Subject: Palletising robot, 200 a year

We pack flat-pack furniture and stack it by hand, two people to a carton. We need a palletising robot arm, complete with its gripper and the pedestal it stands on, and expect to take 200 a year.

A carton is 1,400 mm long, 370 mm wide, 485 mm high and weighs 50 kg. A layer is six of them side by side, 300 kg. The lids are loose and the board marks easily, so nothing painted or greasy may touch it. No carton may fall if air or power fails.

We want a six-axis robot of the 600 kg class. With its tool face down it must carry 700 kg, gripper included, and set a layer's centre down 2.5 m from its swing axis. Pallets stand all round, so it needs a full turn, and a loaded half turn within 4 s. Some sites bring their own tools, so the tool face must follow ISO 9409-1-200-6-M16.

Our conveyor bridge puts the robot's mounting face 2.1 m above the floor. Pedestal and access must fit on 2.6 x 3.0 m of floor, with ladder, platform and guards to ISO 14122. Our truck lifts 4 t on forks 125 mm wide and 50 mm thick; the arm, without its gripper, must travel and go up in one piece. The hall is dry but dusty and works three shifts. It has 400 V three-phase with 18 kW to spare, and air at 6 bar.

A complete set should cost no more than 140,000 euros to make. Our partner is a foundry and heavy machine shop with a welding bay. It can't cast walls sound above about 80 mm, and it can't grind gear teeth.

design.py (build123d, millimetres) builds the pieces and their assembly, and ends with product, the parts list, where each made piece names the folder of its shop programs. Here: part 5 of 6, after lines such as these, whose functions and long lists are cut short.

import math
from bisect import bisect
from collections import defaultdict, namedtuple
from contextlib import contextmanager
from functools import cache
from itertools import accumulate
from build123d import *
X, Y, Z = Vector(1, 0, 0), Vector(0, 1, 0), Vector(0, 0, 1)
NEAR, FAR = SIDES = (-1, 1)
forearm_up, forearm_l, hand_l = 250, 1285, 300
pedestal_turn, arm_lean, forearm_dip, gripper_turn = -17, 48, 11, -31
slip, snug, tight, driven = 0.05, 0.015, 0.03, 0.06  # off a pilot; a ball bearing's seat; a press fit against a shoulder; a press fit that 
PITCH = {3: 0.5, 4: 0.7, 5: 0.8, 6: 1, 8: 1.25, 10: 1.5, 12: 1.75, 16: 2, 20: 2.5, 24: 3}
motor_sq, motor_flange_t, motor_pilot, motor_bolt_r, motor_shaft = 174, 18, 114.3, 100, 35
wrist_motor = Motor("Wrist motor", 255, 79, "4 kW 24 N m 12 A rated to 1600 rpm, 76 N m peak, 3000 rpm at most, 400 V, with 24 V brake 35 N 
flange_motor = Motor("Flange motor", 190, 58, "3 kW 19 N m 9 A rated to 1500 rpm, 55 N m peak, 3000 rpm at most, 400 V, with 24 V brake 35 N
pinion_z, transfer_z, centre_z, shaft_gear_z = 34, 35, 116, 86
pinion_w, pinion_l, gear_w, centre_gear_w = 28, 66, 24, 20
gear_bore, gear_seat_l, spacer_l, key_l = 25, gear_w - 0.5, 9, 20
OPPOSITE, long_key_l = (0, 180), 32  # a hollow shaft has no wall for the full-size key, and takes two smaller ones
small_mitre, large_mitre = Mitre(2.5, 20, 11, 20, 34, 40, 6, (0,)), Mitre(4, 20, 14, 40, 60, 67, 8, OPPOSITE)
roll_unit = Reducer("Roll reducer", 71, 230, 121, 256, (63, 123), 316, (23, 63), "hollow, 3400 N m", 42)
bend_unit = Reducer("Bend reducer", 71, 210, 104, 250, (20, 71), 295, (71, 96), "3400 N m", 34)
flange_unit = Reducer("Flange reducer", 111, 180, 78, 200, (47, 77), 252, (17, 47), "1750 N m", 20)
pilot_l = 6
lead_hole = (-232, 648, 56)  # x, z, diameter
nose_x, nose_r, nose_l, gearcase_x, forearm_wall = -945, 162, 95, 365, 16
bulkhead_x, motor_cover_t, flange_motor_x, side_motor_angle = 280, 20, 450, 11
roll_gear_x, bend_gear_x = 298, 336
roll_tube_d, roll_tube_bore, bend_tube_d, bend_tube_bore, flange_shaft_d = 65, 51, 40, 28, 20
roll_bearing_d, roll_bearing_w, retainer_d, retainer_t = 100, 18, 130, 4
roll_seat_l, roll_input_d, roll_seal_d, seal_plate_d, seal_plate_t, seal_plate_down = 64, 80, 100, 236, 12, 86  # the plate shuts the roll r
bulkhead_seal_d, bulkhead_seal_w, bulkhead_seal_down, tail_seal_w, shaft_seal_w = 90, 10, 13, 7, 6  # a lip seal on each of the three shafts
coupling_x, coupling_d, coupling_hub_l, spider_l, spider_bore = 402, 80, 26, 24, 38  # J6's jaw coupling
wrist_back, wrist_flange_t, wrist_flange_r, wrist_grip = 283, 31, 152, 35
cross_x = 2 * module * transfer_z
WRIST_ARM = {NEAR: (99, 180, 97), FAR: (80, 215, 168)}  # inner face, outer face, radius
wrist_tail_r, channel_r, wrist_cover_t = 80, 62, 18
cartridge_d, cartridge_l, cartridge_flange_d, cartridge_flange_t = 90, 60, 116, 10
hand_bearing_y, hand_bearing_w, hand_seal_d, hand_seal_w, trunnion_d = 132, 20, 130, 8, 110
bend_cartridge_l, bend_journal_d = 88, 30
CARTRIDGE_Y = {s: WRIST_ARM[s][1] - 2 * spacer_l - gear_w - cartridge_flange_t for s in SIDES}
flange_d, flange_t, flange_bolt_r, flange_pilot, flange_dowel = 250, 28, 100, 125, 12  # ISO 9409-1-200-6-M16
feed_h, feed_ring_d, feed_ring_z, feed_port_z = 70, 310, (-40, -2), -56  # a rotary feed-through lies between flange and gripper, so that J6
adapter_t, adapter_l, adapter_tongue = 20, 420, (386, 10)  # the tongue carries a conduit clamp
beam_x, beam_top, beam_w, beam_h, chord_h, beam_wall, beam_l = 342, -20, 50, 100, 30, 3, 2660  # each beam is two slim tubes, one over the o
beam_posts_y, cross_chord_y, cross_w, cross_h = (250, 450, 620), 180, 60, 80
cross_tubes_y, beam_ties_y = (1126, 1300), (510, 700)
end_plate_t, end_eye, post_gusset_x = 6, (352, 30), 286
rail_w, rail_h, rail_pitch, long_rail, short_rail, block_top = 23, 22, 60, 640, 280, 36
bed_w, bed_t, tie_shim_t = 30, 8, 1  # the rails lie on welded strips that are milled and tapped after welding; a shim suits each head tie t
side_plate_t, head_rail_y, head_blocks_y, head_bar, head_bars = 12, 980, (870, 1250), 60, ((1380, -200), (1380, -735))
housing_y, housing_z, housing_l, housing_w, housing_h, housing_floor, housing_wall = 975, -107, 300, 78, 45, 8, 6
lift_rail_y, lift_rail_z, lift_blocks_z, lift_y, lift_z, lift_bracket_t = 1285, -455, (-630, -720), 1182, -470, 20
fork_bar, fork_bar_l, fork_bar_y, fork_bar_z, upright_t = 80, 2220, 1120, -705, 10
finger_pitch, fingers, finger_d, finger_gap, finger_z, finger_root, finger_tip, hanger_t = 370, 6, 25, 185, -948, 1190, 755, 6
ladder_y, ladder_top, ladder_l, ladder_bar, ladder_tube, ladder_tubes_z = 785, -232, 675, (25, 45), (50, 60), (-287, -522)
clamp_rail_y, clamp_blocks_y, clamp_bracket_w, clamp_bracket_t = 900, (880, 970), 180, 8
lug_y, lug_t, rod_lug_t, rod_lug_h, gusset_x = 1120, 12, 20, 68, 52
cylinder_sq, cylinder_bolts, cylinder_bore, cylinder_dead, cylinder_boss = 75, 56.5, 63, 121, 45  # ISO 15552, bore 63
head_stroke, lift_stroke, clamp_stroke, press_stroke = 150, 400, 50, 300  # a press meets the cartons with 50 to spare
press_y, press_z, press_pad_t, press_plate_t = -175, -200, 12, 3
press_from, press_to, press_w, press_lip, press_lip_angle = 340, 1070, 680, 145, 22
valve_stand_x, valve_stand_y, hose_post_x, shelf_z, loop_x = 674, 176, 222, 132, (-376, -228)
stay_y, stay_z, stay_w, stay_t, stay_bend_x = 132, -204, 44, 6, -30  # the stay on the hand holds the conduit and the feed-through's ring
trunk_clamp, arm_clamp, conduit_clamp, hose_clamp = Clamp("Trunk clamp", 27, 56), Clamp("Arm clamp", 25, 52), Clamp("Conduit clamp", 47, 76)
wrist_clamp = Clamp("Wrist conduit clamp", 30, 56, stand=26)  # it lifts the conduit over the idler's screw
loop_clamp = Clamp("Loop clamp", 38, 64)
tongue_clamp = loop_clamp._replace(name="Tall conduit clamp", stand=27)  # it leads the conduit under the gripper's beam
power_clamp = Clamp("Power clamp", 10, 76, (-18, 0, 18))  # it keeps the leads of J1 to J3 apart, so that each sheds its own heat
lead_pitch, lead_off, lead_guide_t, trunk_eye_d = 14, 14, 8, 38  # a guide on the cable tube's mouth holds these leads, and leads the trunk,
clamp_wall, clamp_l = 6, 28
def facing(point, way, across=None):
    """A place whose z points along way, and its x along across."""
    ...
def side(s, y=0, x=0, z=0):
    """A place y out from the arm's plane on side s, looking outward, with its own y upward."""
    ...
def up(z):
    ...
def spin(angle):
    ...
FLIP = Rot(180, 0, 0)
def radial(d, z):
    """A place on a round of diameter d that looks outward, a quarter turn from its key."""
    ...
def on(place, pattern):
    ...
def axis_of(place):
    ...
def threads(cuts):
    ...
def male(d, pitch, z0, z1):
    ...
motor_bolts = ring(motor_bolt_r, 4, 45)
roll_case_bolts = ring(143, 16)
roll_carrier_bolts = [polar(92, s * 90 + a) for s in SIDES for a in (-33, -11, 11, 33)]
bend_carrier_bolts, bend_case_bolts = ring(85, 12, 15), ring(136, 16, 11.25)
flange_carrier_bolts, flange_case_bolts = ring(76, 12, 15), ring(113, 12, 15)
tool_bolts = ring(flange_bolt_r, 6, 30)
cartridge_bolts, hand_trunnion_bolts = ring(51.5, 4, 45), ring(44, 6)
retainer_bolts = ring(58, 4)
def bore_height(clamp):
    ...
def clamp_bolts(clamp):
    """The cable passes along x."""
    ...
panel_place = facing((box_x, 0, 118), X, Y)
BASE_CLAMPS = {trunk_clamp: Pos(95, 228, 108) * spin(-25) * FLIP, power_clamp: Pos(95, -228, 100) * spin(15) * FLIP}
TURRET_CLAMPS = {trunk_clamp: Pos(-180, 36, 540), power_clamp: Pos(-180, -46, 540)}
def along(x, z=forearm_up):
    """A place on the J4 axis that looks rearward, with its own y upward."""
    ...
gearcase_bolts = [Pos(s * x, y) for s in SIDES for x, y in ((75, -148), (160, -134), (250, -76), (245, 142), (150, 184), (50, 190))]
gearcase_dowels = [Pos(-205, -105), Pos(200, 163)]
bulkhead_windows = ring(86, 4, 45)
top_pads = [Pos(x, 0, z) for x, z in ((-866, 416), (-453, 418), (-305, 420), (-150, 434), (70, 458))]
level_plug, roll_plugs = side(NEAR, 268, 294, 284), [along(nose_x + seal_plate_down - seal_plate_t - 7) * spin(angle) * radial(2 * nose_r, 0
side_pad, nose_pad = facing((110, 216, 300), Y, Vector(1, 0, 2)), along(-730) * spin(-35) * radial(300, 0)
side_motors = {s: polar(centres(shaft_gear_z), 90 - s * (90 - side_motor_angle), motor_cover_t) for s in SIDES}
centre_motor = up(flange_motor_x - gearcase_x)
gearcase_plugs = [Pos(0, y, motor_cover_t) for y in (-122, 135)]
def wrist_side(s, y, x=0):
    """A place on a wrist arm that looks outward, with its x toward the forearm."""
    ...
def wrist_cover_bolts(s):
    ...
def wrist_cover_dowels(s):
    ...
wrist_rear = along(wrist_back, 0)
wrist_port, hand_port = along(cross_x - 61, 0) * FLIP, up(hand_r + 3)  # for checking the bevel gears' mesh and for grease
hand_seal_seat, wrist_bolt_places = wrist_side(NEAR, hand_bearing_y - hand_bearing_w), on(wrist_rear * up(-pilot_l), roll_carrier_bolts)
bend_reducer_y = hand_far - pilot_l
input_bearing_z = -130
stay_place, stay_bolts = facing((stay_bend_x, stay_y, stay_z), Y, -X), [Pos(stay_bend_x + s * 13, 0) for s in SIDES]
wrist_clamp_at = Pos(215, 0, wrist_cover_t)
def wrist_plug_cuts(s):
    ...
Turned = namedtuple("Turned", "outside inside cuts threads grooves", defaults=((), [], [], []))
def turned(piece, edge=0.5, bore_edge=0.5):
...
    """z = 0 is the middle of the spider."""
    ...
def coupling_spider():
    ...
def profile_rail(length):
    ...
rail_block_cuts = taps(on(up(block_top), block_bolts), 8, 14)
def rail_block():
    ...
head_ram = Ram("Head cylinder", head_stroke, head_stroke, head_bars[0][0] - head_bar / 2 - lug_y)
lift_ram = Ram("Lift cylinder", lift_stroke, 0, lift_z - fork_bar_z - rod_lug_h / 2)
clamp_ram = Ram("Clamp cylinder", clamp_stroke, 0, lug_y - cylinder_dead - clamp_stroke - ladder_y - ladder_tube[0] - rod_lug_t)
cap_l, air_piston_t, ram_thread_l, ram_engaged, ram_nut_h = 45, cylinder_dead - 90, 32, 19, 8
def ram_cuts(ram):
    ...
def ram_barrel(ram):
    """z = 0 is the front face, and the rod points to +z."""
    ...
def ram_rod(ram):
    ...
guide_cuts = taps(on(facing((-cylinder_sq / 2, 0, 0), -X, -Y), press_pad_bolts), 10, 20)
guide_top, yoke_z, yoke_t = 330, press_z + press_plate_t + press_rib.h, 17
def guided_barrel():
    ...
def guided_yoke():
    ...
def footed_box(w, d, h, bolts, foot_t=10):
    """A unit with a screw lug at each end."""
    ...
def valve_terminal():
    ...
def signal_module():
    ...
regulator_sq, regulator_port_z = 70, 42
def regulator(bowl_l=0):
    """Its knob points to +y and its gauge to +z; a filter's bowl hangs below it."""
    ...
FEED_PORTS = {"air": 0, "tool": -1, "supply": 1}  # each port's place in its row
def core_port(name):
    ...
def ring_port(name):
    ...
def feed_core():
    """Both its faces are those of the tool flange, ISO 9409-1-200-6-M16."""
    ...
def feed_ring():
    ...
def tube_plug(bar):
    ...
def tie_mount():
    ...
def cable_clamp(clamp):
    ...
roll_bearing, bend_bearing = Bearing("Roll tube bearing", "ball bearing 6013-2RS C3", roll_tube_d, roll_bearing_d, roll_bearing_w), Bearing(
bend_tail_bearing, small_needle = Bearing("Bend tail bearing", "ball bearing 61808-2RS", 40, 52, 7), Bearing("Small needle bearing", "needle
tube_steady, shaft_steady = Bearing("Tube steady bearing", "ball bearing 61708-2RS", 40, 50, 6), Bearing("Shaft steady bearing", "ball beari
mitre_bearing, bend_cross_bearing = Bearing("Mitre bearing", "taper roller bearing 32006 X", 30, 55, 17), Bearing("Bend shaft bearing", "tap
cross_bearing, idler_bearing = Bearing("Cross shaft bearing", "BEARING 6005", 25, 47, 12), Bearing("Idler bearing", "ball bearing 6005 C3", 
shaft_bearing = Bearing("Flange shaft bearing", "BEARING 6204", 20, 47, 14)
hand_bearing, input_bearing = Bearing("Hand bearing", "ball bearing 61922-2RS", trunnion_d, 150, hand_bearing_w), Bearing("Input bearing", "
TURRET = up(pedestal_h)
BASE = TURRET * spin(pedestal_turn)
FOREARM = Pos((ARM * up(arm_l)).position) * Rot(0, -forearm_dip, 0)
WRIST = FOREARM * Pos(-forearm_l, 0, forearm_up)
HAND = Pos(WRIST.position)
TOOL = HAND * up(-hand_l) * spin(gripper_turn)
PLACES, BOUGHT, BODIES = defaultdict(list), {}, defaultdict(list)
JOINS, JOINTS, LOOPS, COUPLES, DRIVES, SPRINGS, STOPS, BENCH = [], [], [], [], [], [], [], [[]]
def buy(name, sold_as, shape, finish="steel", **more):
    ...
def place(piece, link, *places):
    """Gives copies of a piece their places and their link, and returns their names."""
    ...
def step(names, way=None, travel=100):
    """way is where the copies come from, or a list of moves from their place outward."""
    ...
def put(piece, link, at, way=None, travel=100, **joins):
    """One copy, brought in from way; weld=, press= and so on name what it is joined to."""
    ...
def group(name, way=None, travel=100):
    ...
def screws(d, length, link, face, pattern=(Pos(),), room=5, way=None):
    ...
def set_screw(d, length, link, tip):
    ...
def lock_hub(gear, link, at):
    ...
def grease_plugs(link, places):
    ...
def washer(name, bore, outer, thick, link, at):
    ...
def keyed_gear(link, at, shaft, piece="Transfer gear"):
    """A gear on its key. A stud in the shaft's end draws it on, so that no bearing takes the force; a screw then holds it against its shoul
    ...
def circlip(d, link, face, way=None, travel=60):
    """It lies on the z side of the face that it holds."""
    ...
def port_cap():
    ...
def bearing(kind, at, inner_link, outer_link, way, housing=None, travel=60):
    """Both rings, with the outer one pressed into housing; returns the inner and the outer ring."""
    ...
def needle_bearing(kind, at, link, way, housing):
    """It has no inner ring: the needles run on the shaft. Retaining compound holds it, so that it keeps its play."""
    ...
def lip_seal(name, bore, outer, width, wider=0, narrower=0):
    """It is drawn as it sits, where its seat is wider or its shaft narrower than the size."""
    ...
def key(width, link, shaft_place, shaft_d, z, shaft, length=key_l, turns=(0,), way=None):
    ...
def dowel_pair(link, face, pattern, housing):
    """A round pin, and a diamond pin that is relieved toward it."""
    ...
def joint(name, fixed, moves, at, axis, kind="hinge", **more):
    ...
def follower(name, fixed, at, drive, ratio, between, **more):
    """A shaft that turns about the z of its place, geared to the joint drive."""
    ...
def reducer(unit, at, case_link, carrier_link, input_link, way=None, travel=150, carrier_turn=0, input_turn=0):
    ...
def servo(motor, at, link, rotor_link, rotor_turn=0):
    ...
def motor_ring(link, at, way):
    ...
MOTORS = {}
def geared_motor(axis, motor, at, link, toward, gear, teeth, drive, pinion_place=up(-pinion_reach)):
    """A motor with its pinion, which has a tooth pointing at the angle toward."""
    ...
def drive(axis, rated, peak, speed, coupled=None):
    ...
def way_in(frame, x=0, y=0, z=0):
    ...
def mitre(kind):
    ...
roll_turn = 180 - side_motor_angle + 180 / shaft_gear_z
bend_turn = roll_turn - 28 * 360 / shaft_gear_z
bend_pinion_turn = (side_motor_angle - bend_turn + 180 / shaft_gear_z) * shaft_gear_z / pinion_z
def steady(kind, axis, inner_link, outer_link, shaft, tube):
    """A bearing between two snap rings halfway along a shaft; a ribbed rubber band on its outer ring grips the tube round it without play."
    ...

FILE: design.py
def clamp_hub(bore, at, shaft, way, play=0):
    """It is drawn as its screw draws it onto the shaft."""
    sold_as = f"slit clamp hub of a backlash-free jaw coupling, size 38, bore {bore}"
    hub = put(buy(f"Coupling hub {bore}", sold_as, lambda: coupling_hub(bore - play), "aluminium", material="aluminium", threads=threads(coupling_cuts)), "J6 rotor", at, way, clamp=shaft)
    screws(10, 30, "J6 rotor", at * hub_screw, room=25)
    return hub


def build_wrist_drive():
    axis, rear = FOREARM * along(0), way_in(FOREARM, x=1)
    apex, lid = axis * up(apex_x), axis * up(gearcase_x)
    roll, bend = axis * spin(roll_turn), axis * spin(bend_turn)
    for window in on(axis * up(bulkhead_x - 5), bulkhead_windows):
        put(port_cap(), "forearm", window, rear, press="Forearm-1")
    put(lip_seal("Bulkhead seal", roll_tube_d, bulkhead_seal_d, bulkhead_seal_w), "forearm", axis * up(bulkhead_x - roll_bearing_w - bulkhead_seal_down), rear, press="Forearm-1")
    with group("roll tube", rear, 1300):
        tube = put("Roll tube", "J4 input", roll)
        circlip(roll_tube_d, "J4 input", axis * up(bulkhead_x - roll_bearing.width) * FLIP, rear, 80)
        inner, _ = bearing(roll_bearing, axis * up(bulkhead_x - roll_bearing.width), "J4 input", "forearm", rear, "Forearm-1", 80)
        key(8, "J4 input", roll, roll_tube_d, roll_keys[1], tube)
        put("Bearing retainer", "forearm", axis * up(bulkhead_x), rear)
        roll_wheel = put("Roll gear", "J4 input", roll * up(roll_to) * FLIP, rear, press=tube)
        lock_hub(roll_gear, "J4 input", placed(roll_wheel))
        JOINS.append([inner, tube, "press"])
    screws(6, 16, "forearm", axis * up(bulkhead_x + retainer_t), retainer_bolts, 45)
    key(8, "J4 input", roll, roll_tube_d, roll_keys[0], tube, long_key_l, OPPOSITE)
    floor = axis * up(nose_x + seal_plate_down) * FLIP
    with group("seal plate", -rear, 120):
        wall = put("Seal plate", "forearm", floor, glue="Forearm-1")  # retaining compound holds and seals it
        put(lip_seal("Roll seal", roll_input_d, roll_seal_d, 10), "forearm", floor * up(seal_plate_t - 10), -rear, 30, press=wall)
    with group("roll reducer", -rear, 150):
        _, carrier, hollow = reducer(roll_unit, axis * up(roll_face_x), "forearm", "wrist", "J4 input", input_turn=roll_turn)
        front_ring, _ = bearing(bend_bearing, axis * up(roll_face_x + 1), "J5 tube", "wrist", -rear, carrier, 80)
    screws(12, 60, "forearm", axis * up(roll_face_x + roll_unit.flange[0]) * FLIP, roll_case_bolts)
    with group("bend tube", rear, 1500):
        tube = put("Bend tube", "J5 tube", bend)
        steady(tube_steady, axis, "J5 tube", "J4 input", tube, "Roll tube-1")
        seal = lip_seal("Bend tube seal", bend_tube_d, bend_tail_bearing.outer, tail_seal_w, wider=snug)
        put(seal, "J4 input", axis * up(roll_to - bend_tail_bearing.width - tail_seal_w), rear, press="Roll tube-1")
        JOINS.append([bearing(bend_tail_bearing, axis * up(roll_to - bend_tail_bearing.width), "J5 tube", "J4 input", rear)[0], tube, "press"])
        key(8, "J5 tube", bend, bend_tube_d, bend_keys[1], tube)
        bend_wheel = put("Bend gear", "J5 tube", bend * up(bend_gear_x + gear_w) * FLIP, rear, press=tube)
        lock_hub(bend_gear, "J5 tube", placed(bend_wheel))
        with group("flange shaft", rear, 1500):
            shaft = put("Flange shaft", "J6 rotor", axis)
            steady(shaft_steady, axis, "J6 rotor", "J5 tube", shaft, tube)
        put(lip_seal("Flange shaft seal", flange_shaft_d, bend_tube_bore, shaft_seal_w, slip, slip), "J5 tube", axis * up(shaft_seal_x), rear, press=tube)
        JOINS.append([bearing(shaft_bearing, axis * up(bend_to + 1), "J6 rotor", "J5 tube", rear, bend_wheel)[0], shaft, "glue"])
        circlip(flange_shaft_d, "J6 rotor", axis * up(bend_gear_x + gear_w))
        circlip(bend_tube_d, "J5 tube", axis * up(roll_face_x + 1 + bend_bearing.width), -rear, 150)
    JOINS.append([front_ring, tube, "press"])  # the inner ring is backed from the front as the tube goes in
    put(buy("Shim", "shim ring DIN 988 40x50x1", lambda: sleeve(50, bend_tube_d + 0.1, 1)), "J5 tube", apex * up(large_mitre.back), -rear, 60)  # chosen to set the mesh
    key(8, "J5 tube", bend, bend_tube_d, bend_keys[0], tube, turns=OPPOSITE)
    bevels = {FAR: put(mitre(large_mitre), "J5 tube", apex * spin(bend_turn), -rear, press=tube)}
    set_screw(6, 8, "J5 tube", apex * spin(bend_turn) * radial(bend_tube_d, mitre_screw_z))
    needle_bearing(small_needle, axis * up(bend_from), "J5 tube", -rear, tube)
    thrust = buy("Thrust bearing", "needle roller thrust bearing AXK 2035 with two AS 2035 washers", lambda: sleeve(35, flange_shaft_d + 0.1, 4))
    put(thrust, "J6 rotor", apex * up(small_mitre.back), -rear, 40)
    key(6, "J6 rotor", axis, flange_shaft_d, shaft_key_x, shaft, way=[way_in(axis, x=5), rear * -40])
    bevels[NEAR] = put(mitre(small_mitre), "J6 rotor", apex, -rear, press=shaft)
    clamp_hub(flange_shaft_d, axis * up(coupling_x) * spin(135) * FLIP, shaft, rear, slip)
    dowel_pair("forearm", lid, gearcase_dowels, "Forearm-1")
    put("Motor cover", "forearm", lid, rear)
    screws(10, 40, "forearm", lid * up(motor_cover_t), gearcase_bolts)
    grease_plugs("forearm", on(lid, gearcase_plugs))
    for at in on(FOREARM, (level_plug, *roll_plugs)):
        grease_plugs("forearm", [at])
    joint("J4", "forearm", "wrist", axis * up(roll_face_x), rear, range=[-360, 360])
    follower("J4 input", "forearm", axis * up(bulkhead_x), "J4", roll_unit.ratio, [hollow, carrier], unit=True)
    motor_ring("forearm", lid * up(motor_cover_t), rear)
    put("Motor spacer", "forearm", lid * up(motor_cover_t), rear)
    at = lid * centre_motor * spin(180)
    with group("J6 motor", rear, 130):
        parts = servo(flange_motor, at, "forearm", "J6 rotor", 180)
        hub = clamp_hub(motor_shaft, axis * up(coupling_x), parts[1], -rear)
        spider = buy("Coupling spider", "spider of a backlash-free jaw coupling, size 38, 98 Shore A, 325 N m", coupling_spider, "red plastic", material="TPU")
        put(spider, "J6 rotor", axis * up(coupling_x), -rear, press=hub)  # the jaws plug together, so that the motor draws straight off
    screws(12, 100, "forearm", at * up(motor_flange_t), motor_bolts)
    MOTORS["J6"] = (flange_motor, at, parts)
    reach = gearcase_x + motor_cover_t - roll_gear_x + (pinion_w - gear_w) / 2
    geared_motor("J4", wrist_motor, lid * side_motors[NEAR] * spin(180), "forearm", 180 - side_motor_angle, roll_wheel, shaft_gear_z, "J4 input", up(-reach))
    geared_motor("J5", wrist_motor, lid * side_motors[FAR] * spin(180), "forearm", side_motor_angle + bend_pinion_turn, bend_wheel, shaft_gear_z, "J5 tube", up(pinion_l - reach) * FLIP)
    return bevels


def cross_drive(name, s, at, holder, link, shaft_piece, kind, turn):
    """A cross shaft with its mitre gear, in two bearings in its holder; returns the mitre gear and the transfer gear."""
    out, turning = axis_of(at), at * spin(turn)
    with group(name, out, 200):
        case = put(holder, link, at * up(CARTRIDGE_Y[s]))
        if link == "hand":  # the hand's support bearing is pressed onto its trunnion at the bench; a sleeve on its outer ring then takes both into the wrist
            JOINS.append([bearing(hand_bearing, WRIST * hand_seal_seat, link, "wrist", -out, "Wrist housing-1", 130)[0], case, "press"])
        first, second, length = (mitre_bearing, bend_cross_bearing, bend_cartridge_l) if kind is large_mitre else (cross_bearing, cross_bearing, cartridge_l)
        rings = [bearing(first, at * up(CARTRIDGE_Y[s] - length), name, link, -out, case)[0]]
        if kind is small_mitre:
            put("Cross shaft sleeve", name, at * up(CARTRIDGE_Y[s] + sleeve_from), out)
        rings.append(bearing(second, at * up(CARTRIDGE_Y[s] + cartridge_flange_t - second.width), name, link, out, case)[0])
        shaft = put(shaft_piece, name, turning, -out, 150, press=rings)
        key(kind.key, name, turning, kind.bore, mitre_key_z(kind), shaft, turns=kind.key_turns)
        bevel = put(mitre(kind), name, turning, -out, 40, press=shaft)
        if MITRE_CUTS[kind]:
            set_screw(6, 8, name, turning * radial(kind.bore, mitre_screw_z))
        put("Gear spacer", name, at * up(GEAR_Y[s] - spacer_l), out)
        key(8, name, turning, gear_bore, GEAR_Y[s] + gear_w / 2, shaft)
    d, length, pattern = (6, 20, cartridge_bolts) if link == "wrist" else (8, 60, hand_trunnion_bolts)
    screws(d, length, link, at * up(CARTRIDGE_Y[s] + cartridge_flange_t), pattern)
    return bevel, keyed_gear(name, turning * up(GEAR_Y[s]), shaft)


def wrist_lid(s, name, turn):
    """A side cover, which carries the idler gear."""
    face = WRIST * wrist_side(s, WRIST_ARM[s][1])
    stud_place = face * Pos(cross_x / 2, 0)
    dowel_pair("wrist", face, wrist_cover_dowels(s), "Wrist housing-1")
    with group(name, Y * s):
        gear = put("Idler gear", name, stud_place * up(-spacer_l - gear_w) * spin(turn))
        rings = [bearing(idler_bearing, stud_place * up(idler_foot), "wrist", name, Y * -s, gear)[0]]
        put(buy("Idler shim", f"spacer ring {gear_bore}x31x{idler_rib}", lambda: sleeve(31, gear_bore + 0.1, idler_rib)), "wrist", stud_place * up(idler_foot + idler_bearing.width), Y * s)
        rings.append(bearing(idler_bearing, stud_place * up(idler_top - idler_bearing.width), "wrist", name, Y * s, gear)[0])
        put("Idler stud", "wrist", stud_place, Y * s, press=rings)
        circlip(gear_bore, "wrist", stud_place * up(idler_foot) * FLIP)
        put(("Near" if s == NEAR else "Far") + " wrist cover", "wrist", face, Y * s)
        screws(12, 30, "wrist", washer("Idler washer", 13, 37, 3, "wrist", stud_place * up(wrist_cover_t)))
    screws(6, 25, "wrist", face * up(wrist_cover_t - 6), wrist_cover_bolts(s))
    grease_plugs("wrist", [face * cut.place for cut in wrist_plug_cuts(s) if cut.d == 10])
    return gear, stud_place


def build_wrist(bevels):
    rear, turn = way_in(WRIST, x=1), 180 / small_mitre.teeth
    housing = put("Wrist housing", "wrist", WRIST, -rear)
    screws(16, 60, "wrist", WRIST * wrist_rear * up(-pilot_l - wrist_grip) * FLIP, roll_carrier_bolts)
    down = HAND * FLIP
    put(port_cap(), "wrist", WRIST * wrist_port * up(-11), -rear, 400, press=housing)
    with group("hand", -Z, 400):
        hand = put("Hand housing", "hand", HAND)
        put(port_cap(), "hand", HAND * hand_port * up(-10), Z, press=hand)
        with group("flange reducer", -Z, 250):
            _, flange_carrier, flange_input = reducer(flange_unit, HAND * up(flange_face_z), "hand", "gripper", "J6 input", carrier_turn=gripper_turn, input_turn=forearm_dip)
            JOINS.append([bearing(input_bearing, HAND * up(input_bearing_z), "J6 input", "hand", Z, hand, 130)[0], flange_input, "press"])
            last_bevel = put(mitre(small_mitre), "J6 input", down * spin(-forearm_dip), Z, press=flange_input)
            put(port_cap(), "gripper", HAND * up(flange_face_z + 1), -Z, 30, press=flange_carrier)
        screws(10, 50, "hand", HAND * up(flange_face_z + flange_unit.flange[0]) * FLIP, flange_case_bolts)
        put("Tool flange", "gripper", TOOL, -Z)
        screws(12, 40, "gripper", TOOL * up(13) * FLIP, flange_carrier_bolts)
    at = WRIST * wrist_side(FAR, bend_reducer_y)
    with group("bend reducer", Y, 180):
        _, bend_carrier, bend_input = reducer(bend_unit, at, "wrist", "hand", "J5 input", carrier_turn=forearm_dip, input_turn=turn)
        bend_wheel = keyed_gear("J5 input", at * up(bend_gear_z) * spin(turn), bend_input)
        put(port_cap(), "hand", at * up(1), -Y, 30, press=bend_carrier)
    screws(10, 40, "wrist", at * up(bend_unit.flange[1]), bend_case_bolts)
    screws(12, 110, "hand", at * spin(forearm_dip) * up(bend_unit.length - 14), bend_carrier_bolts)
    put(lip_seal("Hand seal", trunnion_d, hand_seal_d, hand_seal_w), "wrist", WRIST * hand_seal_seat * up(-hand_seal_w - 2), -Y, press=housing)
    far, near, centre = WRIST * wrist_side(FAR, 0, cross_x), WRIST * wrist_side(NEAR, 0, cross_x), HAND * wrist_side(NEAR, 0)
    far_bevel, far_gear = cross_drive("J5 cross shaft", FAR, far, "Bend cartridge", "wrist", "Bend cross shaft", large_mitre, turn)
    near_bevel, near_gear = cross_drive("J6 cross shaft", NEAR, near, "Cartridge", "wrist", "Flange cross shaft", small_mitre, turn)
    hand_bevel, hand_gear = cross_drive("J6 hand shaft", NEAR, centre, "Hand trunnion", "hand", "Flange cross shaft", small_mitre, turn + forearm_dip)
    far_idler, far_stud = wrist_lid(FAR, "J5 idler", -turn)
    near_idler, near_stud = wrist_lid(NEAR, "J6 idler", -turn)
    # The conduit follows J4 and J5 over their whole ranges, and the feed-through lets J6 turn freely. With this long gripper the controller keeps the flange down.
    # The press cylinders pass under the forearm only when it dips 35 degrees or more; above that, J6 stays between -20 and 98 from where it stands
    joint("J5", "wrist", "hand", at, Y, range=[90 - forearm_dip - 122, 90 - forearm_dip + 122])
    joint("J6", "hand", "gripper", HAND * up(flange_face_z), -Z, range=[gripper_turn - 360, gripper_turn + 360])
    follower("J5 input", "wrist", at, "J5", bend_unit.ratio, [bend_input, bend_carrier], unit=True)
    follower("J5 idler", "wrist", far_stud, "J5 input", -1, [far_idler, bend_wheel])
    follower("J5 cross shaft", "wrist", far * up(CARTRIDGE_Y[FAR]), "J5 idler", -1, [far_gear, far_idler])
    follower("J5 tube", "wrist", WRIST * wrist_rear, "J5 cross shaft", -1, [bevels[FAR], far_bevel])
    follower("J6 input", "hand", down * up(-input_bearing_z), "J6", flange_unit.ratio, [flange_input, flange_carrier], unit=True)
    follower("J6 hand shaft", "hand", centre * up(CARTRIDGE_Y[NEAR]), "J6 input", -1, [hand_bevel, last_bevel])
    follower("J6 idler", "wrist", near_stud, "J6 hand shaft", -1, [near_idler, hand_gear])
    follower("J6 cross shaft", "wrist", near * up(CARTRIDGE_Y[NEAR]), "J6 idler", -1, [near_gear, near_idler])
    # The J6 rotor runs in its motor on the forearm; its turn is counted from the wrist
    follower("J6 rotor", "wrist", MOTORS["J6"][1], "J6 cross shaft", -1, [bevels[NEAR], near_bevel])
    drive("J4", 3400, 8500, 100)
    drive("J5", 3400, 8500, 100, "J4")
    drive("J6", 1725, 4300, 160, "J4")  # it turns with J5 as well


def rail_bed(piece, bar, rail_place, link, member):
    put(piece, link, rail_place * facing((-bar.length / 2, 0, -bar.h / 2), X, Y), axis_of(rail_place), 30, weld=member)


def plug_ends(name, bar, link, tube, first=0):
    piece = buy(name, f"ribbed insert for {bar.w}x{bar.h} tube", lambda: tube_plug(bar), "black plastic", material="LDPE")
    for at in on(placed(tube), (Pos(), up(bar.length) * FLIP)[first:]):
        put(piece, link, at, -axis_of(at), 30, press=tube)


def guide(length, rail_place, rail_link, block_link, stations):
    """A size 25 profile rail screwed down, with a block at each station along it; returns the blocks' top faces."""
    sold_as, size = f"linear guide HGR25, rail {length} with two HGW25 flange blocks", "Long" if length == long_rail else "Short"
    put(buy(size + " rail", sold_as, lambda: profile_rail(length)), rail_link, rail_place, axis_of(rail_place), 40)
    screws(6, 25, rail_link, rail_place * up(rail_h - 9), rail_holes(length))
    for x in sorted(stations):
        put(buy(size + " rail block", sold_as, rail_block, grams=590, threads=threads(rail_block_cuts)), block_link, rail_place * Pos(x, 0), way_in(rail_place, x=1), length / 2 - x + 45)
    return [rail_place * Pos(x, 0, block_top) for x in stations]


def air_cylinder(ram, at, fixed, moving, way, travel=120):
    """The thread sets the rod's length, and the nut locks it."""
    sold_as, tip = f"pneumatic cylinder ISO 15552, bore {cylinder_bore}, stroke {ram.stroke}, 6 bar, with extended rod, end switches and throttling {'cutting-ring' if ram is lift_ram else 'push-in'} fittings", ram.reach + ram_engaged
    names = (place(buy(ram.name + " barrel", sold_as, lambda: ram_barrel(ram), "aluminium", grams=1310 + 4 * ram.stroke, threads=threads(ram_cuts(ram))), fixed, at)
             + place(buy(ram.name + " rod", sold_as, lambda: ram_rod(ram), "chrome", grams=430 + 2.5 * ram.stroke, threads=male(16, 1.5, tip, tip - ram_thread_l)), moving, at))
    with group(names[0].lower(), way, travel):
        step(names)
        nut = buy("Rod nut", "thin lock nut ISO 8675 M16x1.5", lambda: hex_nut(16, 24, ram_nut_h), "zinc steel", threads=female(16, 1.5, 0, ram_nut_h))
        put(nut, moving, at * up(ram.reach - ram_nut_h), axis_of(at), 40)
    return names


def air_slide(name, fixed, at, axis, travel, cylinder, newtons):
    joint(name, fixed, name, at, axis, "slide", range=travel)
    DRIVES.append({"joint": name, "by": cylinder, "rated": newtons, "peak": newtons, "speed": 200})  # the speed is what the 4 mm bore of the hoses lets through
    STOPS.extend({"joint": name, "at": end, "between": cylinder} for end in travel)


def across(x, y=0, z=0):
    """The place of a gripper plate that stands along the beam."""
    return facing((x, y, z), X, Y)


beam_face = beam_x + beam_w / 2
rail_face = beam_face + bed_t
plate_in, clamp_rail_z = rail_face + block_top, beam_z - beam_h / 2 - bed_t
HEAD_RAILS = {s: facing((s * rail_face, head_rail_y, beam_z), X * s, -Y) for s in SIDES}
CLAMP_RAILS = {s: facing((s * beam_x, clamp_rail_y, clamp_rail_z), -Z, Y) for s in SIDES}
LIFT_RAILS = {s: facing((s * rail_face, lift_rail_y, lift_rail_z), X * s, -Z) for s in SIDES}
ENDS = {"far": TOOL, "near": TOOL * spin(180)}
STAND = TOOL * across(valve_stand_x, valve_stand_y)
CONDUIT_ARM = STAND * Pos(-186, shelf_z, valve_stand.t) * FLIP
HOSE_POSTS = {s: side(FAR, post_face, s * hose_post_x, tube_top) for s in SIDES}


def build_gripper_frame():
    adapter = put("Adapter plate", "gripper", TOOL * up(-feed_h - adapter_t))
    low, high, beams = beam_top - beam_h + chord_h / 2, beam_top - chord_h / 2, []
    for end in ENDS.values():
        under = put("Beam tube", "gripper", end * facing((beam_x, beam_l / 2, low), -Y, X), -Z, weld=adapter)
        posts = [put("Beam post", "gripper", end * Pos(beam_x, s * y, low + chord_h / 2), Z, weld=under) for s in SIDES for y in beam_posts_y]
        beams.append([under, put("Top tube", "gripper", end * facing((beam_x, beam_l / 2, high), -Y, X), Z, weld=posts)])
    for end, (own, other) in zip(ENDS.values(), (beams, beams[::-1])):
        put("Cross chord", "gripper", end * across(-cross_chord.length / 2, cross_chord_y, low), -Z, weld=[adapter, own[0], other[0]])
        ties = [put("Cross tube", "gripper", end * across(-cross_tube.length / 2, y, beam_z), -Z, 150, weld=own + other) for y in cross_tubes_y]
        lug = put("Cylinder lug", "gripper", end * side(FAR, lug_y), -Z, weld=ties[0])
        for s, beam in ((NEAR, other), (FAR, own)):
            put("Lug gusset", "gripper", end * across(s * gusset_x - lug_gusset.t / 2), way_in(end, y=1), 60, weld=[lug, ties[0]])
            rail_bed("Long rail bed", long_rail_bed, end * HEAD_RAILS[s], "gripper", beam)
            rail_bed("Short rail bed", short_rail_bed, end * CLAMP_RAILS[s], "gripper", beam[0])
            put("Beam end plate", "gripper", end * facing((0, (beam_l + end_plate_t) / 2, 0), Y * -s, X * s) * up(-end_plate_t / 2), way_in(end, y=1), weld=beam)
            post = put("Hose post", "gripper", end * HOSE_POSTS[s], Z, weld=ties[1])
            put("Post gusset", "gripper", end * across(s * post_gusset_x - post_gusset.t / 2), Z, weld=[post, *ties])
        put("Press pad", "gripper", end * across(beam_face, press_y), way_in(end, x=1), weld=own)
    arm = put("Outrigger", "gripper", TOOL * across(beam_face, valve_stand_y, beam_z), way_in(TOOL, x=1), weld=beams[0])
    stand = put("Valve stand", "gripper", STAND, way_in(TOOL, x=1), weld=arm)
    put("Conduit arm", "gripper", CONDUIT_ARM, way_in(TOOL, x=1), weld=stand)

def build_clamp(name, end):
    link, out, middle = name + " clamp", way_in(end, y=1), sum(clamp_blocks_y) / 2
    tops = [top for s in SIDES for top in guide(short_rail, end * CLAMP_RAILS[s], "gripper", link, [y - clamp_rail_y for y in clamp_blocks_y])]
    at = end * facing((0, lug_y - cylinder_dead - clamp_stroke, ladder_tubes_z[0]), -Y, -X)
    with group(link, [out * -6, Z * -400]):
        rungs = place("Ladder rung", link, *(end * across(-ladder_rung.length / 2, ladder_y + ladder_tube[0] / 2, z) for z in ladder_tubes_z))
        step(rungs)
        for k in range(fingers):
            put("Ladder upright", link, end * Pos((k - (fingers - 1) / 2) * finger_pitch, ladder_y - ladder_bar[1] / 2, ladder_top - ladder_l), -out, weld=rungs)
        for s in SIDES:
            put("Clamp bracket", link, end * facing((s * (beam_x + clamp_block_x), middle, clamp_rail_z - block_top), -Z, X * -s), out, weld=rungs)
        put("Ladder lug", link, end * side(FAR, ladder_y + ladder_tube[0], 0, ladder_tubes_z[0]), out, weld=rungs[0])
        for rung in rungs:
            plug_ends("Rung plug", ladder_rung, link, rung)
        cylinder = air_cylinder(clamp_ram, at, "gripper", link, out)
    for top in tops:
        screws(8, 20, link, top * up(clamp_bracket_t), block_bolts)
    screws(8, 25, "gripper", end * side(FAR, lug_y + lug_t, 0, ladder_tubes_z[0]), cylinder_holes)
    air_slide(link, "gripper", at, -out, [0, clamp_stroke], cylinder, 1650)


def build_head(name, end):
    head, fork, out = name + " head", name + " fork", way_in(end, y=1)
    at = end * facing((0, lug_y, head_bars[0][1]), Y, -X)
    cylinder = air_cylinder(head_ram, at, "gripper", head, [out * -270, Z * -200])
    screws(8, 25, "gripper", at * up(lug_t), cylinder_holes)
    air_slide(head, "gripper", at, -out, [0, head_stroke], cylinder, 1650)
    build_clamp(name, end)
    put("Head tie", head, end * across(-plate_in, *head_bars[0]), out)
    for s in SIDES:
        tops = guide(long_rail, end * HEAD_RAILS[s], "gripper", head, [head_rail_y - y for y in head_blocks_y])
        put("Head plate", head, end * across(s * (plate_in + side_plate_t / 2) - side_plate_t / 2), way_in(end, x=s))
        face = end * facing((s * (plate_in + side_plate_t), housing_y, housing_z), X * s, Y * s)
        put("Carriage housing", head, face, way_in(end, x=s))
        for bolts, length in ((housing_bolts[:2], 30), (housing_bolts[2:], 20)):
            screws(8, length, head, face * up(housing_floor), [Pos(s * p.position.X, p.position.Y) for p in bolts])
        for top, covered in zip(tops, (True, False)):
            screws(8, 20, head, top * up(side_plate_t), [p for p in block_bolts if not covered or (top * p).position.Z > top.position.Z])
    put("Head tie", head, end * across(-plate_in, *head_bars[1]), out)
    for bar in head_bars:
        put("Tie shim", head, end * across(plate_in - tie_shim_t, *bar), out)
    outside = lambda s, y, z: end * facing((s * (plate_in + side_plate_t), y, z), X * s, Y)
    lift_x = plate_in + side_plate_t + lift_out
    for s in SIDES:
        at = end * facing((s * lift_x, lift_y, lift_z), -Z, -Y)
        for y, z in head_bars:
            screws(10, 35, head, outside(s, y, z), head_bar_ports)
        with group(f"{name} lift {s}", Z, 60):
            cylinder = air_cylinder(lift_ram, at, head, fork, None)
            for z, way in zip(lift_brackets_z, (-Z, Z)):
                put("Lift bracket", head, end * facing((s * lift_x, lift_y, z), Z * -s, Y) * up(-lift_bracket_t / 2), way, 280)
                screws(8, 35, head, end * facing((s * lift_x, lift_y, z), way, Y) * up(lift_bracket_t / 2), cylinder_holes)
        for z in lift_brackets_z:
            screws(8, 25, head, end * facing((s * plate_in, lift_y, z), X * -s, Y), [Pos(y, 0) for y in lift_bracket_bolts])
        valve = outside(s, *tuple(check_valve_at.position)[:2])
        put(buy("Check valve", "double pilot-operated check valve G3/8, with cutting-ring fittings toward the cylinder", lambda: footed_box(30, 70, 52, check_valve_bolts), "aluminium", grams=220), head, valve, axis_of(valve))
        screws(6, 20, head, valve * up(10), check_valve_bolts)
    with group(fork, -Z, 800):
        tube = put("Fork tube", fork, end * across(-fork_bar_l / 2, fork_bar_y, fork_bar_z))
        for s in SIDES:
            upright = put("Fork upright", fork, end * across(s * (beam_face - upright_t / 2) - upright_t / 2), way_in(end, x=s), 800, weld=tube)
            rail_bed("Fork rail bed", fork_rail_bed, end * LIFT_RAILS[s], fork, upright)
            put("Rod lug", fork, end * Pos(s * lift_x, lift_y, fork_bar_z - rod_lug_h / 2), out, weld=tube)
        for x in ((k - (fingers - 1) / 2) * finger_pitch for k in range(fingers)):
            hanger = put("Finger hanger", fork, end * across(x - hanger_t / 2), out, 200, weld=tube)
            finger = put("Fork finger", fork, end * Pos(x, finger_root, finger_z), -Z, weld=hanger)
            put("Finger bridge", fork, end * side(NEAR, -hanger_front, x, finger_z), Z, 40, weld=[hanger, finger])
        plug_ends("Fork plug", fork_tube, fork, tube)
        tops = [top for s in SIDES for top in guide(long_rail, end * LIFT_RAILS[s], fork, head, [lift_rail_z - z for z in lift_blocks_z])]
    for top in tops:
        screws(8, 20, head, top * up(side_plate_t), block_bolts)
    air_slide(fork, head, end * Pos(0, lift_rail_y, lift_blocks_z[0]), -Z, [0, lift_stroke], cylinder, 3300)


def build_press(name, end):
    link, at = name + " press", end * Pos(press_x, press_y)
    sold_as = f"guided pneumatic cylinder, bore {cylinder_bore}, stroke {press_stroke}, 6 bar, with end switches and push-in fittings"
    cylinder = (place(buy("Press cylinder barrel", sold_as, guided_barrel, "aluminium", grams=6400, threads=threads(guide_cuts)), "gripper", at)
                + place(buy("Press cylinder yoke", sold_as, guided_yoke, "chrome", grams=5400), link, at))
    with group(link, way_in(end, x=1), 150):
        sheet = put("Press plate", link, end * Pos(press_to, 0, press_z))
        for y in sorted({p.position.Y for p in yoke_bolts}):
            put("Press rib", link, end * across(press_from + 20, press_y + y, yoke_z - press_rib.h / 2), Z, weld=sheet)
        step(cylinder, Z)
        screws(8, 30, link, at * up(yoke_z + yoke_t), yoke_bolts)
    screws(10, 30, "gripper", end * facing((beam_face, press_y, 0), -X, -Y), press_pad_bolts)
    air_slide(link, "gripper", at, -Z, [0, press_stroke], cylinder, 550)  # the press regulator is set to 2 bar, for the cartons and the overhung guide


def build_gripper():
    put("Centring ring", "gripper", TOOL, -Z)
    shank = 13  # the pins are relieved toward the pilots, so that they only set the turn
    pin = buy("Flange diamond pin", f"hardened diamond locating pin {flange_dowel}x28", lambda: diamond_pin(flange_dowel, shank, 28))
    put(pin, "gripper", TOOL * Pos(flange_bolt_r, 0, shank) * FLIP, -Z, press="Tool flange-1")
    put("Conduit stay", "hand", HAND * stay_place, Y)
    screws(8, 16, "hand", HAND * stay_place * up(stay_t), stay_bolts)
    with group("gripper", -Z, 450):
        build_gripper_frame()
        under_beam = clamped(tongue_clamp, "gripper", TOOL * up(-feed_h - adapter_t) * tongue_clamp_at)
        put(pin, "gripper", TOOL * Pos(flange_bolt_r, 0, -feed_h - shank), Z, press="Adapter plate-1")
        sold_as = "endless rotary feed-through for robot flanges ISO 9409-1-200-6-M16, one air passage 10 bar, nine slip rings 60 V 2 A on M12 sockets, fit for CAN, torque lug on rubber bushes"
        step(place(buy("Feed-through core", sold_as, feed_core, "blackened steel", grams=12500), "gripper", TOOL)
             + place(buy("Feed-through ring", sold_as, feed_ring, "black plastic", grams=2200), "hand", HAND * up(-hand_l)), Z)
        for name, end in ENDS.items():
            build_head(name, end)
            build_press(name, end)
        stand = STAND * up(valve_stand.t)
        terminal = ("valve terminal 24 V, six 5/3 closed-centre solenoid valves, and for each fork one 5/3 exhaust-centre valve with twin outlets, "
                    "with a two-channel spring-closed shut-off and exhaust valve at its inlets, a pressure zone for the presses, silencers, pressure switch, "
                    "5-pin M12 CANopen port with terminator, and an isolated B-coded M12 inlet that alone feeds the solenoids")
        put(buy("Valve terminal", terminal, valve_terminal, "#c9cdd2 plastic", grams=2300), "gripper", stand * valve_at, axis_of(stand))
        screws(6, 16, "gripper", stand * valve_at * up(10), valve_bolts)
        put(buy("Signal module", "CANopen I/O module 24 V, IP67, with 5-pin M12 bus ports", signal_module, "white plastic", grams=1400), "gripper", stand * module_at, axis_of(stand))
        screws(6, 16, "gripper", stand * module_at * up(10), module_bolts)
        for name, sold_as, bowl_l, at, finish, grams in (("Filter regulator", "filter regulator G3/8, 0.5 to 8 bar, with gauge and push-in fittings", 110, filter_at, "#8d9096 plastic", 650),
                                                         ("Press regulator", "manifold pressure regulator G3/8, 0.5 to 4 bar, with gauge and push-in fittings", 0, regulator_at, "#8f9bb8 plastic", 450)):
            put(buy(name, sold_as, lambda bowl_l=bowl_l: regulator(bowl_l), finish, grams=grams), "gripper", stand * at, axis_of(stand))
            screws(6, 16, "gripper", stand * at * up(10), regulator_bolts)
        for name, end in ENDS.items():
            wire_gripper(name, end)
        link_valves()
        wire_gripper_supply(under_beam)
    screws(16, 120, "gripper", TOOL * up(-feed_h - adapter_t) * FLIP, tool_bolts)
    screws(6, 16, "hand", HAND * stay_place * up(stay_t + ring_lug_t), ring_lug_bolts)


# ---------------------------------------------------------------- cut list: the free length of the run that leads to each hold or end

FREE_LENGTH = {
    "deck": 60, "arm": 1130, "elbow": 900, "gearcase": 285, "J4": 420, "J5": 275, "J6": 360, "J6 power": 95, "J6 encoder": 270, "J5 power": 95,
    "J5 encoder": 270, "J4 power": 95, "J4 encoder": 270, "board": 140, "head front": 390, "head rear": 310, "head switch": 365, "clamp front": 395,
    "clamp rear": 450, "clamp switch": 425, "left lift post": 585, "right lift post": 705, "left lift": 440,
    "right lift": 440, "middle": 230, "press front": 495, "press rear": 625, "press switch": 525, "beam": 200, "lug": 210, "right lift front": 215,
    "right lift rear": 200, "right lift switch": 260, "left lift front": 215, "left lift rear": 200, "left lift switch": 260, "shoulder": 315,
    "cap side": 180, "bus in": 235, "top": 36, "main earth": 175, "J1 base": 380, "J2 base": 380, "J3 base": 380, "J1 power": 630, "J2 power": 815,
    "J3 power": 985, "panel": 265, "air": 200, "tool": 225, "base": 225, **{f"J{k} signal": 215 if k < 4 else 200 for k in range(1, 7)}, "turret": 1230, "cheek": 810,
    "J1 encoder": 665, "J2 encoder": 990, "J3 encoder": 975, "air outlet": 225, "tool outlet": 225, "supply outlet": 255, "outlet air": 165, "outlet tool": 125,
    "outlet supply": 130, "panel earth": 145, "deck earth": 345, "J1 guide": 960, "J2 guide": 1020, "J3 guide": 990, "J1 turret": 255,
    "J2 turret": 235, "J3 turret": 245, "nose": 620, "wrist": 1450, "hand": 680, "tail": 30, "stand": 30, "loop": 370,
    "far root": 420, "far": 830, "core air": 180, "core tool": 155, "core supply": 150, "tongue": 117, "riser": 535, "ring air": 145, "ring tool": 125, "ring supply": 120,
    "far fan": 360, "near fan": 325, "near root": 575, "near": 355, "rod side": 725, "stand air": 505, "stand tool": 260, "stand supply": 390,
    **{f"far input {k}": length for k, length in enumerate((335, 300, 265, 230, 200), 1)}, **{f"near input {k}": length for k, length in enumerate((105, 80, 60, 60, 80), 1)},
    "filtered air": 65, "main air": 770, "press air": 410,
}

# ---------------------------------------------------------------- cables and hoses
# Supplies, all from the controller's cabinet, which is left out; its stop circuit drops the contactors of the amplifier, of the brakes and of both channels of the valve supply:
#   400 V three-phase from six amplifier outputs, 28 A (J1 to J3, main power socket, a sleeve for each), 12 A (J4, J5) and 9 A (J6, power socket): U V W PE to each motor's M23 plug
#   protective earth: main power socket, a wire to a stud in the base; straps from the base to the panel and to the pedestal; every screen ends on the junction board, whose posts bond it to the panel
#   24 V 1.2 A from six brake outputs: the motor's own socket, two more wires to each M23 plug
#   24 V 0.5 A to the gate's magnet, on its own lead down the ladder, which isn't drawn; it is fed while the drives are on, and until the arm stands
#   5 V 1.8 A and six serial lines: signal socket, junction board, one screened cable to each encoder's M17 plug
#   6 V from the battery box: junction board, the same cables; it keeps the encoders' turn counts
#   24 V 0.8 A and fieldbus: signal socket, junction board, tool cable, outlet on the forearm, dress pack, slip rings of the feed-through, signal module; from there by the valve link to the terminal's bus node, and by a lead to each cylinder's switches
#   24 V 0.5 A valve supply in two channels: power socket, its own cable, outlet, dress pack, slip rings, valve terminal; it feeds all solenoids, and holds the shut-off valve open.
#     At a stop that valve shuts and vents the supply, all spools spring to their centres and the cylinders stand, while the bus and the switches stay alive
#   air at 6 bar: air inlet, 10 mm hose, outlet, dress pack, feed-through, filter regulator, shut-off valve, valve terminal, two 6 mm hoses to each cylinder; the press regulator gives the presses' zone 2 bar;
#     both lifts of a fork share a valve that vents their lines at rest, so that their double check valves shut; from these, steel tubes lead on to the cylinders

AXES = [f"J{k}" for k in range(1, 7)]
ENCODER_NETS = {axis: ["+5V", "GND", axis + "_SD", axis + "_XSD", "VBAT", "GND", "SCREEN"] for axis in AXES}
TOOL_NETS = ["SCREEN", "+24V", "0V_TOOL", "CAN_H", "CAN_L"]  # pins 1 to 5 of the A-coded M12, CiA 303-1
VALVE_NETS = ["+24V_VALVES_A", "0V_VALVES_B", "0V_VALVES_A", "+24V_VALVES_B"]
CORE_COLOURS = ["red", "black", "white", "blue", "orange", "grey"]
ENCODER_CORES = ["red AWG22", "black AWG22", *CORE_COLOURS[2:], "bare"]
HARNESSES = []


def point(frame, x=0, y=0, z=0):
    return (frame * Pos(x, y, z)).position


def led(frame, *points):
    return [point(frame, *p) for p in points]


def harness(name, **more):
    HARNESSES.append({"name": name, **more, "ends": {}, "holds": {}, "runs": [], "wires": [], "cables": []})
    return [HARNESSES[-1][part] for part in ("ends", "holds", "runs", "wires", "cables")]


def plug(copy, kind, at, **more):
    return {"on": copy, "by": kind, "at": at.position, "out": axis_of(at), "row": way_in(at, x=1), **more}


def breakout(frame, at, way):
    return {"at": point(frame, *at), "along": way_in(frame, *way).normalized()}


def clamped(clamp, link, at, room=40, way=None):
    name = put(buy(clamp.name, f"hinged cable clamp, polyamide, bore {clamp.bore}", lambda: cable_clamp(clamp), "black plastic", material="PA6"), link, at, way or axis_of(at), room)
    screws(6, 16, link, at * up(8), clamp_bolts(clamp), room, way)
    bores = [{"by": name, **breakout(at, (0, y, bore_height(clamp)), (1, 0, 0))} for y in clamp.ways]
    return bores if clamp.ways[1:] else bores[0]


def tied(at, bundle):
    name = put(buy("Tie mount", "screw-on cable tie mount, polyamide", tie_mount, "black plastic", material="PA6"), "gripper", at, axis_of(at), 40)
    screws(3, 8, "gripper", at * up(3))
    return {"tie": name, **breakout(at, (16, 0, 10 + bundle / 2), (1, 0, 0))}


def run(start, *way, cover=None):
    """From start through the points of its way to the end or hold named last."""
    return {"via": [start, FREE_LENGTH.get(way[-1], 0), *way], **({"cover": cover} if cover else {})}


def sleeved(start, *way):
    return run(start, *way, cover="sleeve")


def placed(copy):
    piece, count = copy.rsplit("-", 1)
    return PLACES[piece][int(count) - 1]


def hose(start, end, d=6):
    return {"kind": f"red PU hose {d}x{round(0.7 * d)}", "d": d, "from": start, "to": end}


def tool_cable(start, end):
    return {"kind": "4x0.25 screened robot cable, twisted pairs and drain wire", "d": 5.2, "from": start, "to": end,
            "cores": [[net, str(k), str(k), colour, amps] for k, (net, colour, amps) in enumerate(zip(TOOL_NETS, ["bare", *CORE_COLOURS], (0, 0.8, 0.8, 0.1, 0.1)), 1)]}


def valve_cable(start, end, first_pins=range(1, 5)):
    return {"kind": "4x0.34 robot cable", "d": 5, "from": start, "to": end,
            "cores": [[net, str(pin), str(k), colour, 0.5] for k, (net, pin, colour) in enumerate(zip(VALVE_NETS, first_pins, ("brown", "white", "blue", "black")), 1)]}


def earth_stud(at):
    stud = buy("Earth stud", "earthing stud M6 with serrated collar and nut", lambda: turned(Turned([(6, -7, 0), (14, 0, 4), (6, 4, 16)])), "brass", threads=male(6, PITCH[6], 0, -7))
    return put(stud, "base", at, axis_of(at), 30)


def earth_ring(stud):
    at = placed(stud)
    return {"on": stud, "by": "ring M6", "at": point(at, z=4), "out": way_in(at, x=1), "row": axis_of(at)}


def fit_outlet():
    """The arm's own hose and tool cables end here, so that the dress pack, which wears, can be changed by itself."""
    at = FOREARM * top_pads[-1] * facing((-outlet_bolt_x, outlet_l / 2, 0), -Y, X)
    put("Outlet angle", "forearm", at, way_in(FOREARM, z=1))
    screws(6, 16, "forearm", at * outlet_foot, clamp_bolts(conduit_clamp))
    names = []
    kinds = ("bulkhead push-in union M16x1 for 10 mm hose", "bulkhead feed-through M12, 5 pins, screened, 4 A", "bulkhead feed-through M12, B-coded, 4 pins, 4 A")
    for (name, (_, d)), sold_as in zip(OUTLETS.items(), kinds):
        port, sizes = at * outlet_ports[name], Turned([(d, -22, 0), (d + 6, 0, 14)], [(5.5, -22, 14)] * (name == "air"))
        names.append(put(buy(name.capitalize() + " outlet", sold_as, lambda sizes=sizes: turned(sizes), "brass", threads=male(d, 1, 0, -22)), "forearm", port, axis_of(port), 40))
        nut = buy("Air outlet nut" if name == "air" else "Tool outlet nut", f"lock nut M{d}x1", lambda d=d: sleeve(d + 6, d, 5), "brass", threads=female(d, 1, 0, 5))
        put(nut, "forearm", port * up(-outlet_angle.wall) * FLIP, -axis_of(port), 30)
    return names


def service_cables(start, end):
    return [hose(f"{start} air", f"{end} air", 10), tool_cable(f"{start} tool", f"{end} tool"), valve_cable(f"{start} supply", f"{end} supply")]


def service_plugs(name, sockets):
    """The ends of the hose and both cables, from (copy, place) for each."""
    kinds = (("fitting", {}), ("M12 5", {}), ("M12 4", {"keyed": "B-coded"}))
    return {f"{name} {line}": plug(copy, kind, at, **more) for line, (kind, more), (copy, at) in zip(FEED_PORTS, kinds, sockets)}


def conduit(bore, start, *way):
    return run(start, *way, cover=f"conduit {bore}")


def wire_dress_pack():
    """From the forearm to the hand. Beyond the nose clamp a slimmer conduit gives each axis a loop of its own, on the far side: a coil that winds round the nose as J4 rolls, and an arch over J5's axis."""
    ends, holds, runs, _, cables = harness("Dress pack")
    ends.update(service_plugs("outlet", [(copy, placed(copy) * up(14)) for copy in ("Air outlet-1", "Tool outlet-1", "Valve supply outlet-1")]))
    ends.update(service_plugs("ring", [("Feed-through ring-1", HAND * up(-hand_l) * ring_port(line)) for line in FEED_PORTS]))
    on_top, on_stay = FOREARM * top_pads[-2], HAND * stay_place * stay_clamp_at
    holds.update({"mouth": breakout(on_top, (clamp_l / 2 + 20, 0, bore_height(conduit_clamp)), (-1, 0, 0)), "top": clamped(conduit_clamp, "forearm", on_top),
                  "nose": clamped(conduit_clamp, "forearm", FOREARM * nose_pad), "wrist": clamped(wrist_clamp, "wrist", WRIST * wrist_side(FAR, WRIST_ARM[FAR][1]) * wrist_clamp_at),
                  "hand": clamped(wrist_clamp, "hand", on_stay), "tail": breakout(on_stay, (-clamp_l / 2 - 16, 0, bore_height(wrist_clamp)), (-1, 0, 0))})
    hump = led(FOREARM, (-325, 20, 490), (-430, 35, 510), (-520, 55, 500), (-610, 85, 450))
    coil = led(FOREARM, (-850, 150, 390), (-970, 220, 270), (-980, 240, 70), (-850, 260, -40), (-720, 280, 40), (-730, 300, 190), (-880, 290, 255))
    arch = led(WRIST, (95, 315, 20), (-10, 405, 35), (-60, 485, -50), (-35, 430, -175))
    runs += [*(run("mouth", "outlet " + line) for line in FEED_PORTS), conduit(36, "mouth", "top"), conduit(36, "top", *hump, "nose"),
             conduit(23, "nose", *coil, "wrist"), conduit(23, "wrist", *arch, "hand"), conduit(23, "hand", "tail"), *(run("tail", "ring " + line) for line in FEED_PORTS)]
    cables += service_cables("outlet", "ring")


def regulator_port(at, way, y=0):
    return STAND * up(valve_stand.t) * at * facing((way * regulator_sq / 2, y, regulator_port_z), X * way)


def wire_gripper_supply(under_beam):
    """From the feed-through under the frame to the valve stand, and the hoses between the air units."""
    ends, holds, runs, _, cables = harness("Gripper supply", after="Loop clamp-2")
    stand, behind = STAND * up(valve_stand.t), -bore_height(loop_clamp)
    ends.update(service_plugs("core", [("Feed-through core-1", TOOL * core_port(line)) for line in FEED_PORTS]))
    ends.update(service_plugs("stand", [("Filter regulator-1", regulator_port(filter_at, -1)), ("Signal module-1", stand * module_at * facing((-160, 20, 34), -X)),
                                        ("Valve terminal-1", stand * valve_at * facing((-120, 22, 21), -X))]))
    holds.update({"window": breakout(TOOL, (270, adapter_tongue[1], -138), (1, 0, -0.3)), "riser": clamped(loop_clamp, "gripper", CONDUIT_ARM * loop_clamps[0]),
                  "loop": clamped(loop_clamp, "gripper", CONDUIT_ARM * loop_clamps[1]), "stand": breakout(STAND, (loop_x[1], shelf_z - 30, behind), (0, -1, 0)), "tongue": under_beam})
    runs += [*(run("window", "core " + line) for line in FEED_PORTS), conduit(29, "window", "tongue"),
             conduit(29, "tongue", *led(TOOL, (500, 0, -135), (610, -90, -95)), point(STAND, loop_x[0], 20, -45), "riser"),
             conduit(29, "riser", point(STAND, sum(loop_x) / 2, 275, behind), "loop"), conduit(29, "loop", "stand"),
             run("stand", *led(STAND, (-270, 50, 20), (-380, 90, 100), (-480, 50, 80)), "stand air"), run("stand", *led(STAND, (-250, 55, 15), (-285, 100, 50)), "stand tool"),
             run("stand", *led(STAND, (-245, 55, 20), (-290, 120, 65), (-275, 230, 45)), "stand supply")]
    cables += service_cables("core", "stand")
    for name, start, end, way in (("filtered air", ("Filter regulator-1", regulator_port(filter_at, 1)), ("Press regulator-1", regulator_port(regulator_at, -1)), []),
                                  ("main air", ("Press regulator-1", regulator_port(regulator_at, 1, -18)), ("Valve terminal-1", stand * valve_at * facing((120, 22, 21), X)),
                                   [(-60, -30, 70), (150, 20, 70), (235, 110, 50), (215, 230, 35)]),
                                  ("press air", ("Press regulator-1", regulator_port(regulator_at, 1, 18)), ("Valve terminal-1", stand * valve_at * facing((-120, -22, 21), -X)),
                                   [(-130, 40, 80), (-190, 120, 110), (-240, 190, 70)])):
        HARNESSES.append({"name": name.capitalize() + " hose", "runs": [run("source", *led(STAND, *way), name)], "cables": [hose("source", name, 10)],
                          "ends": {"source": plug(start[0], "fitting", start[1]), name: plug(end[0], "fitting", end[1])}})


def motor_wires(axis, socket, phase, phase_pins, brake_pins):
    """The plug of a motor, and its six wires."""
    motor, at, (stator, *_) = MOTORS[axis]
    heavy, light = (phase_pins, phase + " mm2 {} PTFE flex 600 V"), (brake_pins, "0.75 mm2 {} PTFE flex 600 V")
    cores = [("U", *heavy, "brown", motor.amps), ("V", *heavy, "black", motor.amps), ("PE", *heavy, "green-yellow", 0), ("BR", *light, "red", 1.2), ("BR0", *light, "white", 1.2),
             ("W", *heavy, "grey", motor.amps)]
    return (plug(stator, "M23 6", at * motor_sockets(motor)[0], exit=-axis_of(at), keyed="by length and label", fitted_in_place=True, amps=30, mm2=6),
            [[f"{axis}_{net}", f"{socket}.{next(pins)}", f"{axis} power.{k}", wire.format(colour), load] for k, (net, pins, wire, colour, load) in enumerate(cores, 1)])


def base_clamp(clamp):
    return clamped(clamp, "base", BASE * BASE_CLAMPS[clamp], 120)


def slack_coil(s, shift):
    """J1's slack: from its clamp a lead runs half round the base on side s, and then into the cable tube."""
    return [*led(BASE, (-40, s * 255 + shift, 60), (-185 + shift, s * 190 + shift, 45), (-205 + shift, s * 75 - shift / 2, 45), (-85, s * 25 - shift, 80)), point(TURRET, 0.8 * shift, s * 20, 200)]


def through_cheek(s, dx):
    return led(TURRET, (-315 + 2 * dx, s * 130, 580), (lead_hole[0] + dx, s * 290, lead_hole[1]), (lead_hole[0] + dx, s * 350, lead_hole[1]))


def wire_main_motors(after):
    ends, holds, runs, wires, _ = harness("Main power", after=after)
    ends["main power"] = plug("Connector panel-1", "heavy-duty 21", BASE * panel_place * panel_sockets["main power"] * up(-12) * FLIP, drawn="Main power socket-1", amps=40, mm2=6, fitted_in_place=True)
    ends["main earth"] = earth_ring("Earth stud-1")
    runs.append(run("main power", "main earth"))
    wires.append(["PE", "main power.21", "main earth.1", "6 mm2 green-yellow PTFE flex 600 V", 0])
    pins = iter(range(1, 13)), iter(range(13, 21))
    ways = {"J2": through_cheek(NEAR, -8), "J3": [point(TURRET, -300, -20, 600), *through_cheek(FAR, -8)], "J1": led(TURRET, (-290, 0, 500), (-290, 100, 480), (-220, 185, 470))}
    clamps = base_clamp(power_clamp)[::-1], clamped(power_clamp, "turret", TURRET * TURRET_CLAMPS[power_clamp])
    for (axis, way), shift, eye, below, above in zip(ways.items(), power_clamp.ways, on(placed("Lead guide-1"), lead_ways), *clamps):
        ends[axis + " power"], own = motor_wires(axis, "main power", "6", *pins)
        holds.update({axis + " base": below, axis + " guide": {"by": "Lead guide-1", **breakout(eye, (0, 0, lead_guide_t / 2), (0, 0, 1))}, axis + " turret": above})
        runs += [sleeved("main power", axis + " base"), sleeved(axis + " base", *slack_coil(NEAR, shift), axis + " guide"), sleeved(axis + " guide", axis + " turret"),
                 sleeved(axis + " turret", *way, axis + " power")]
        wires += own
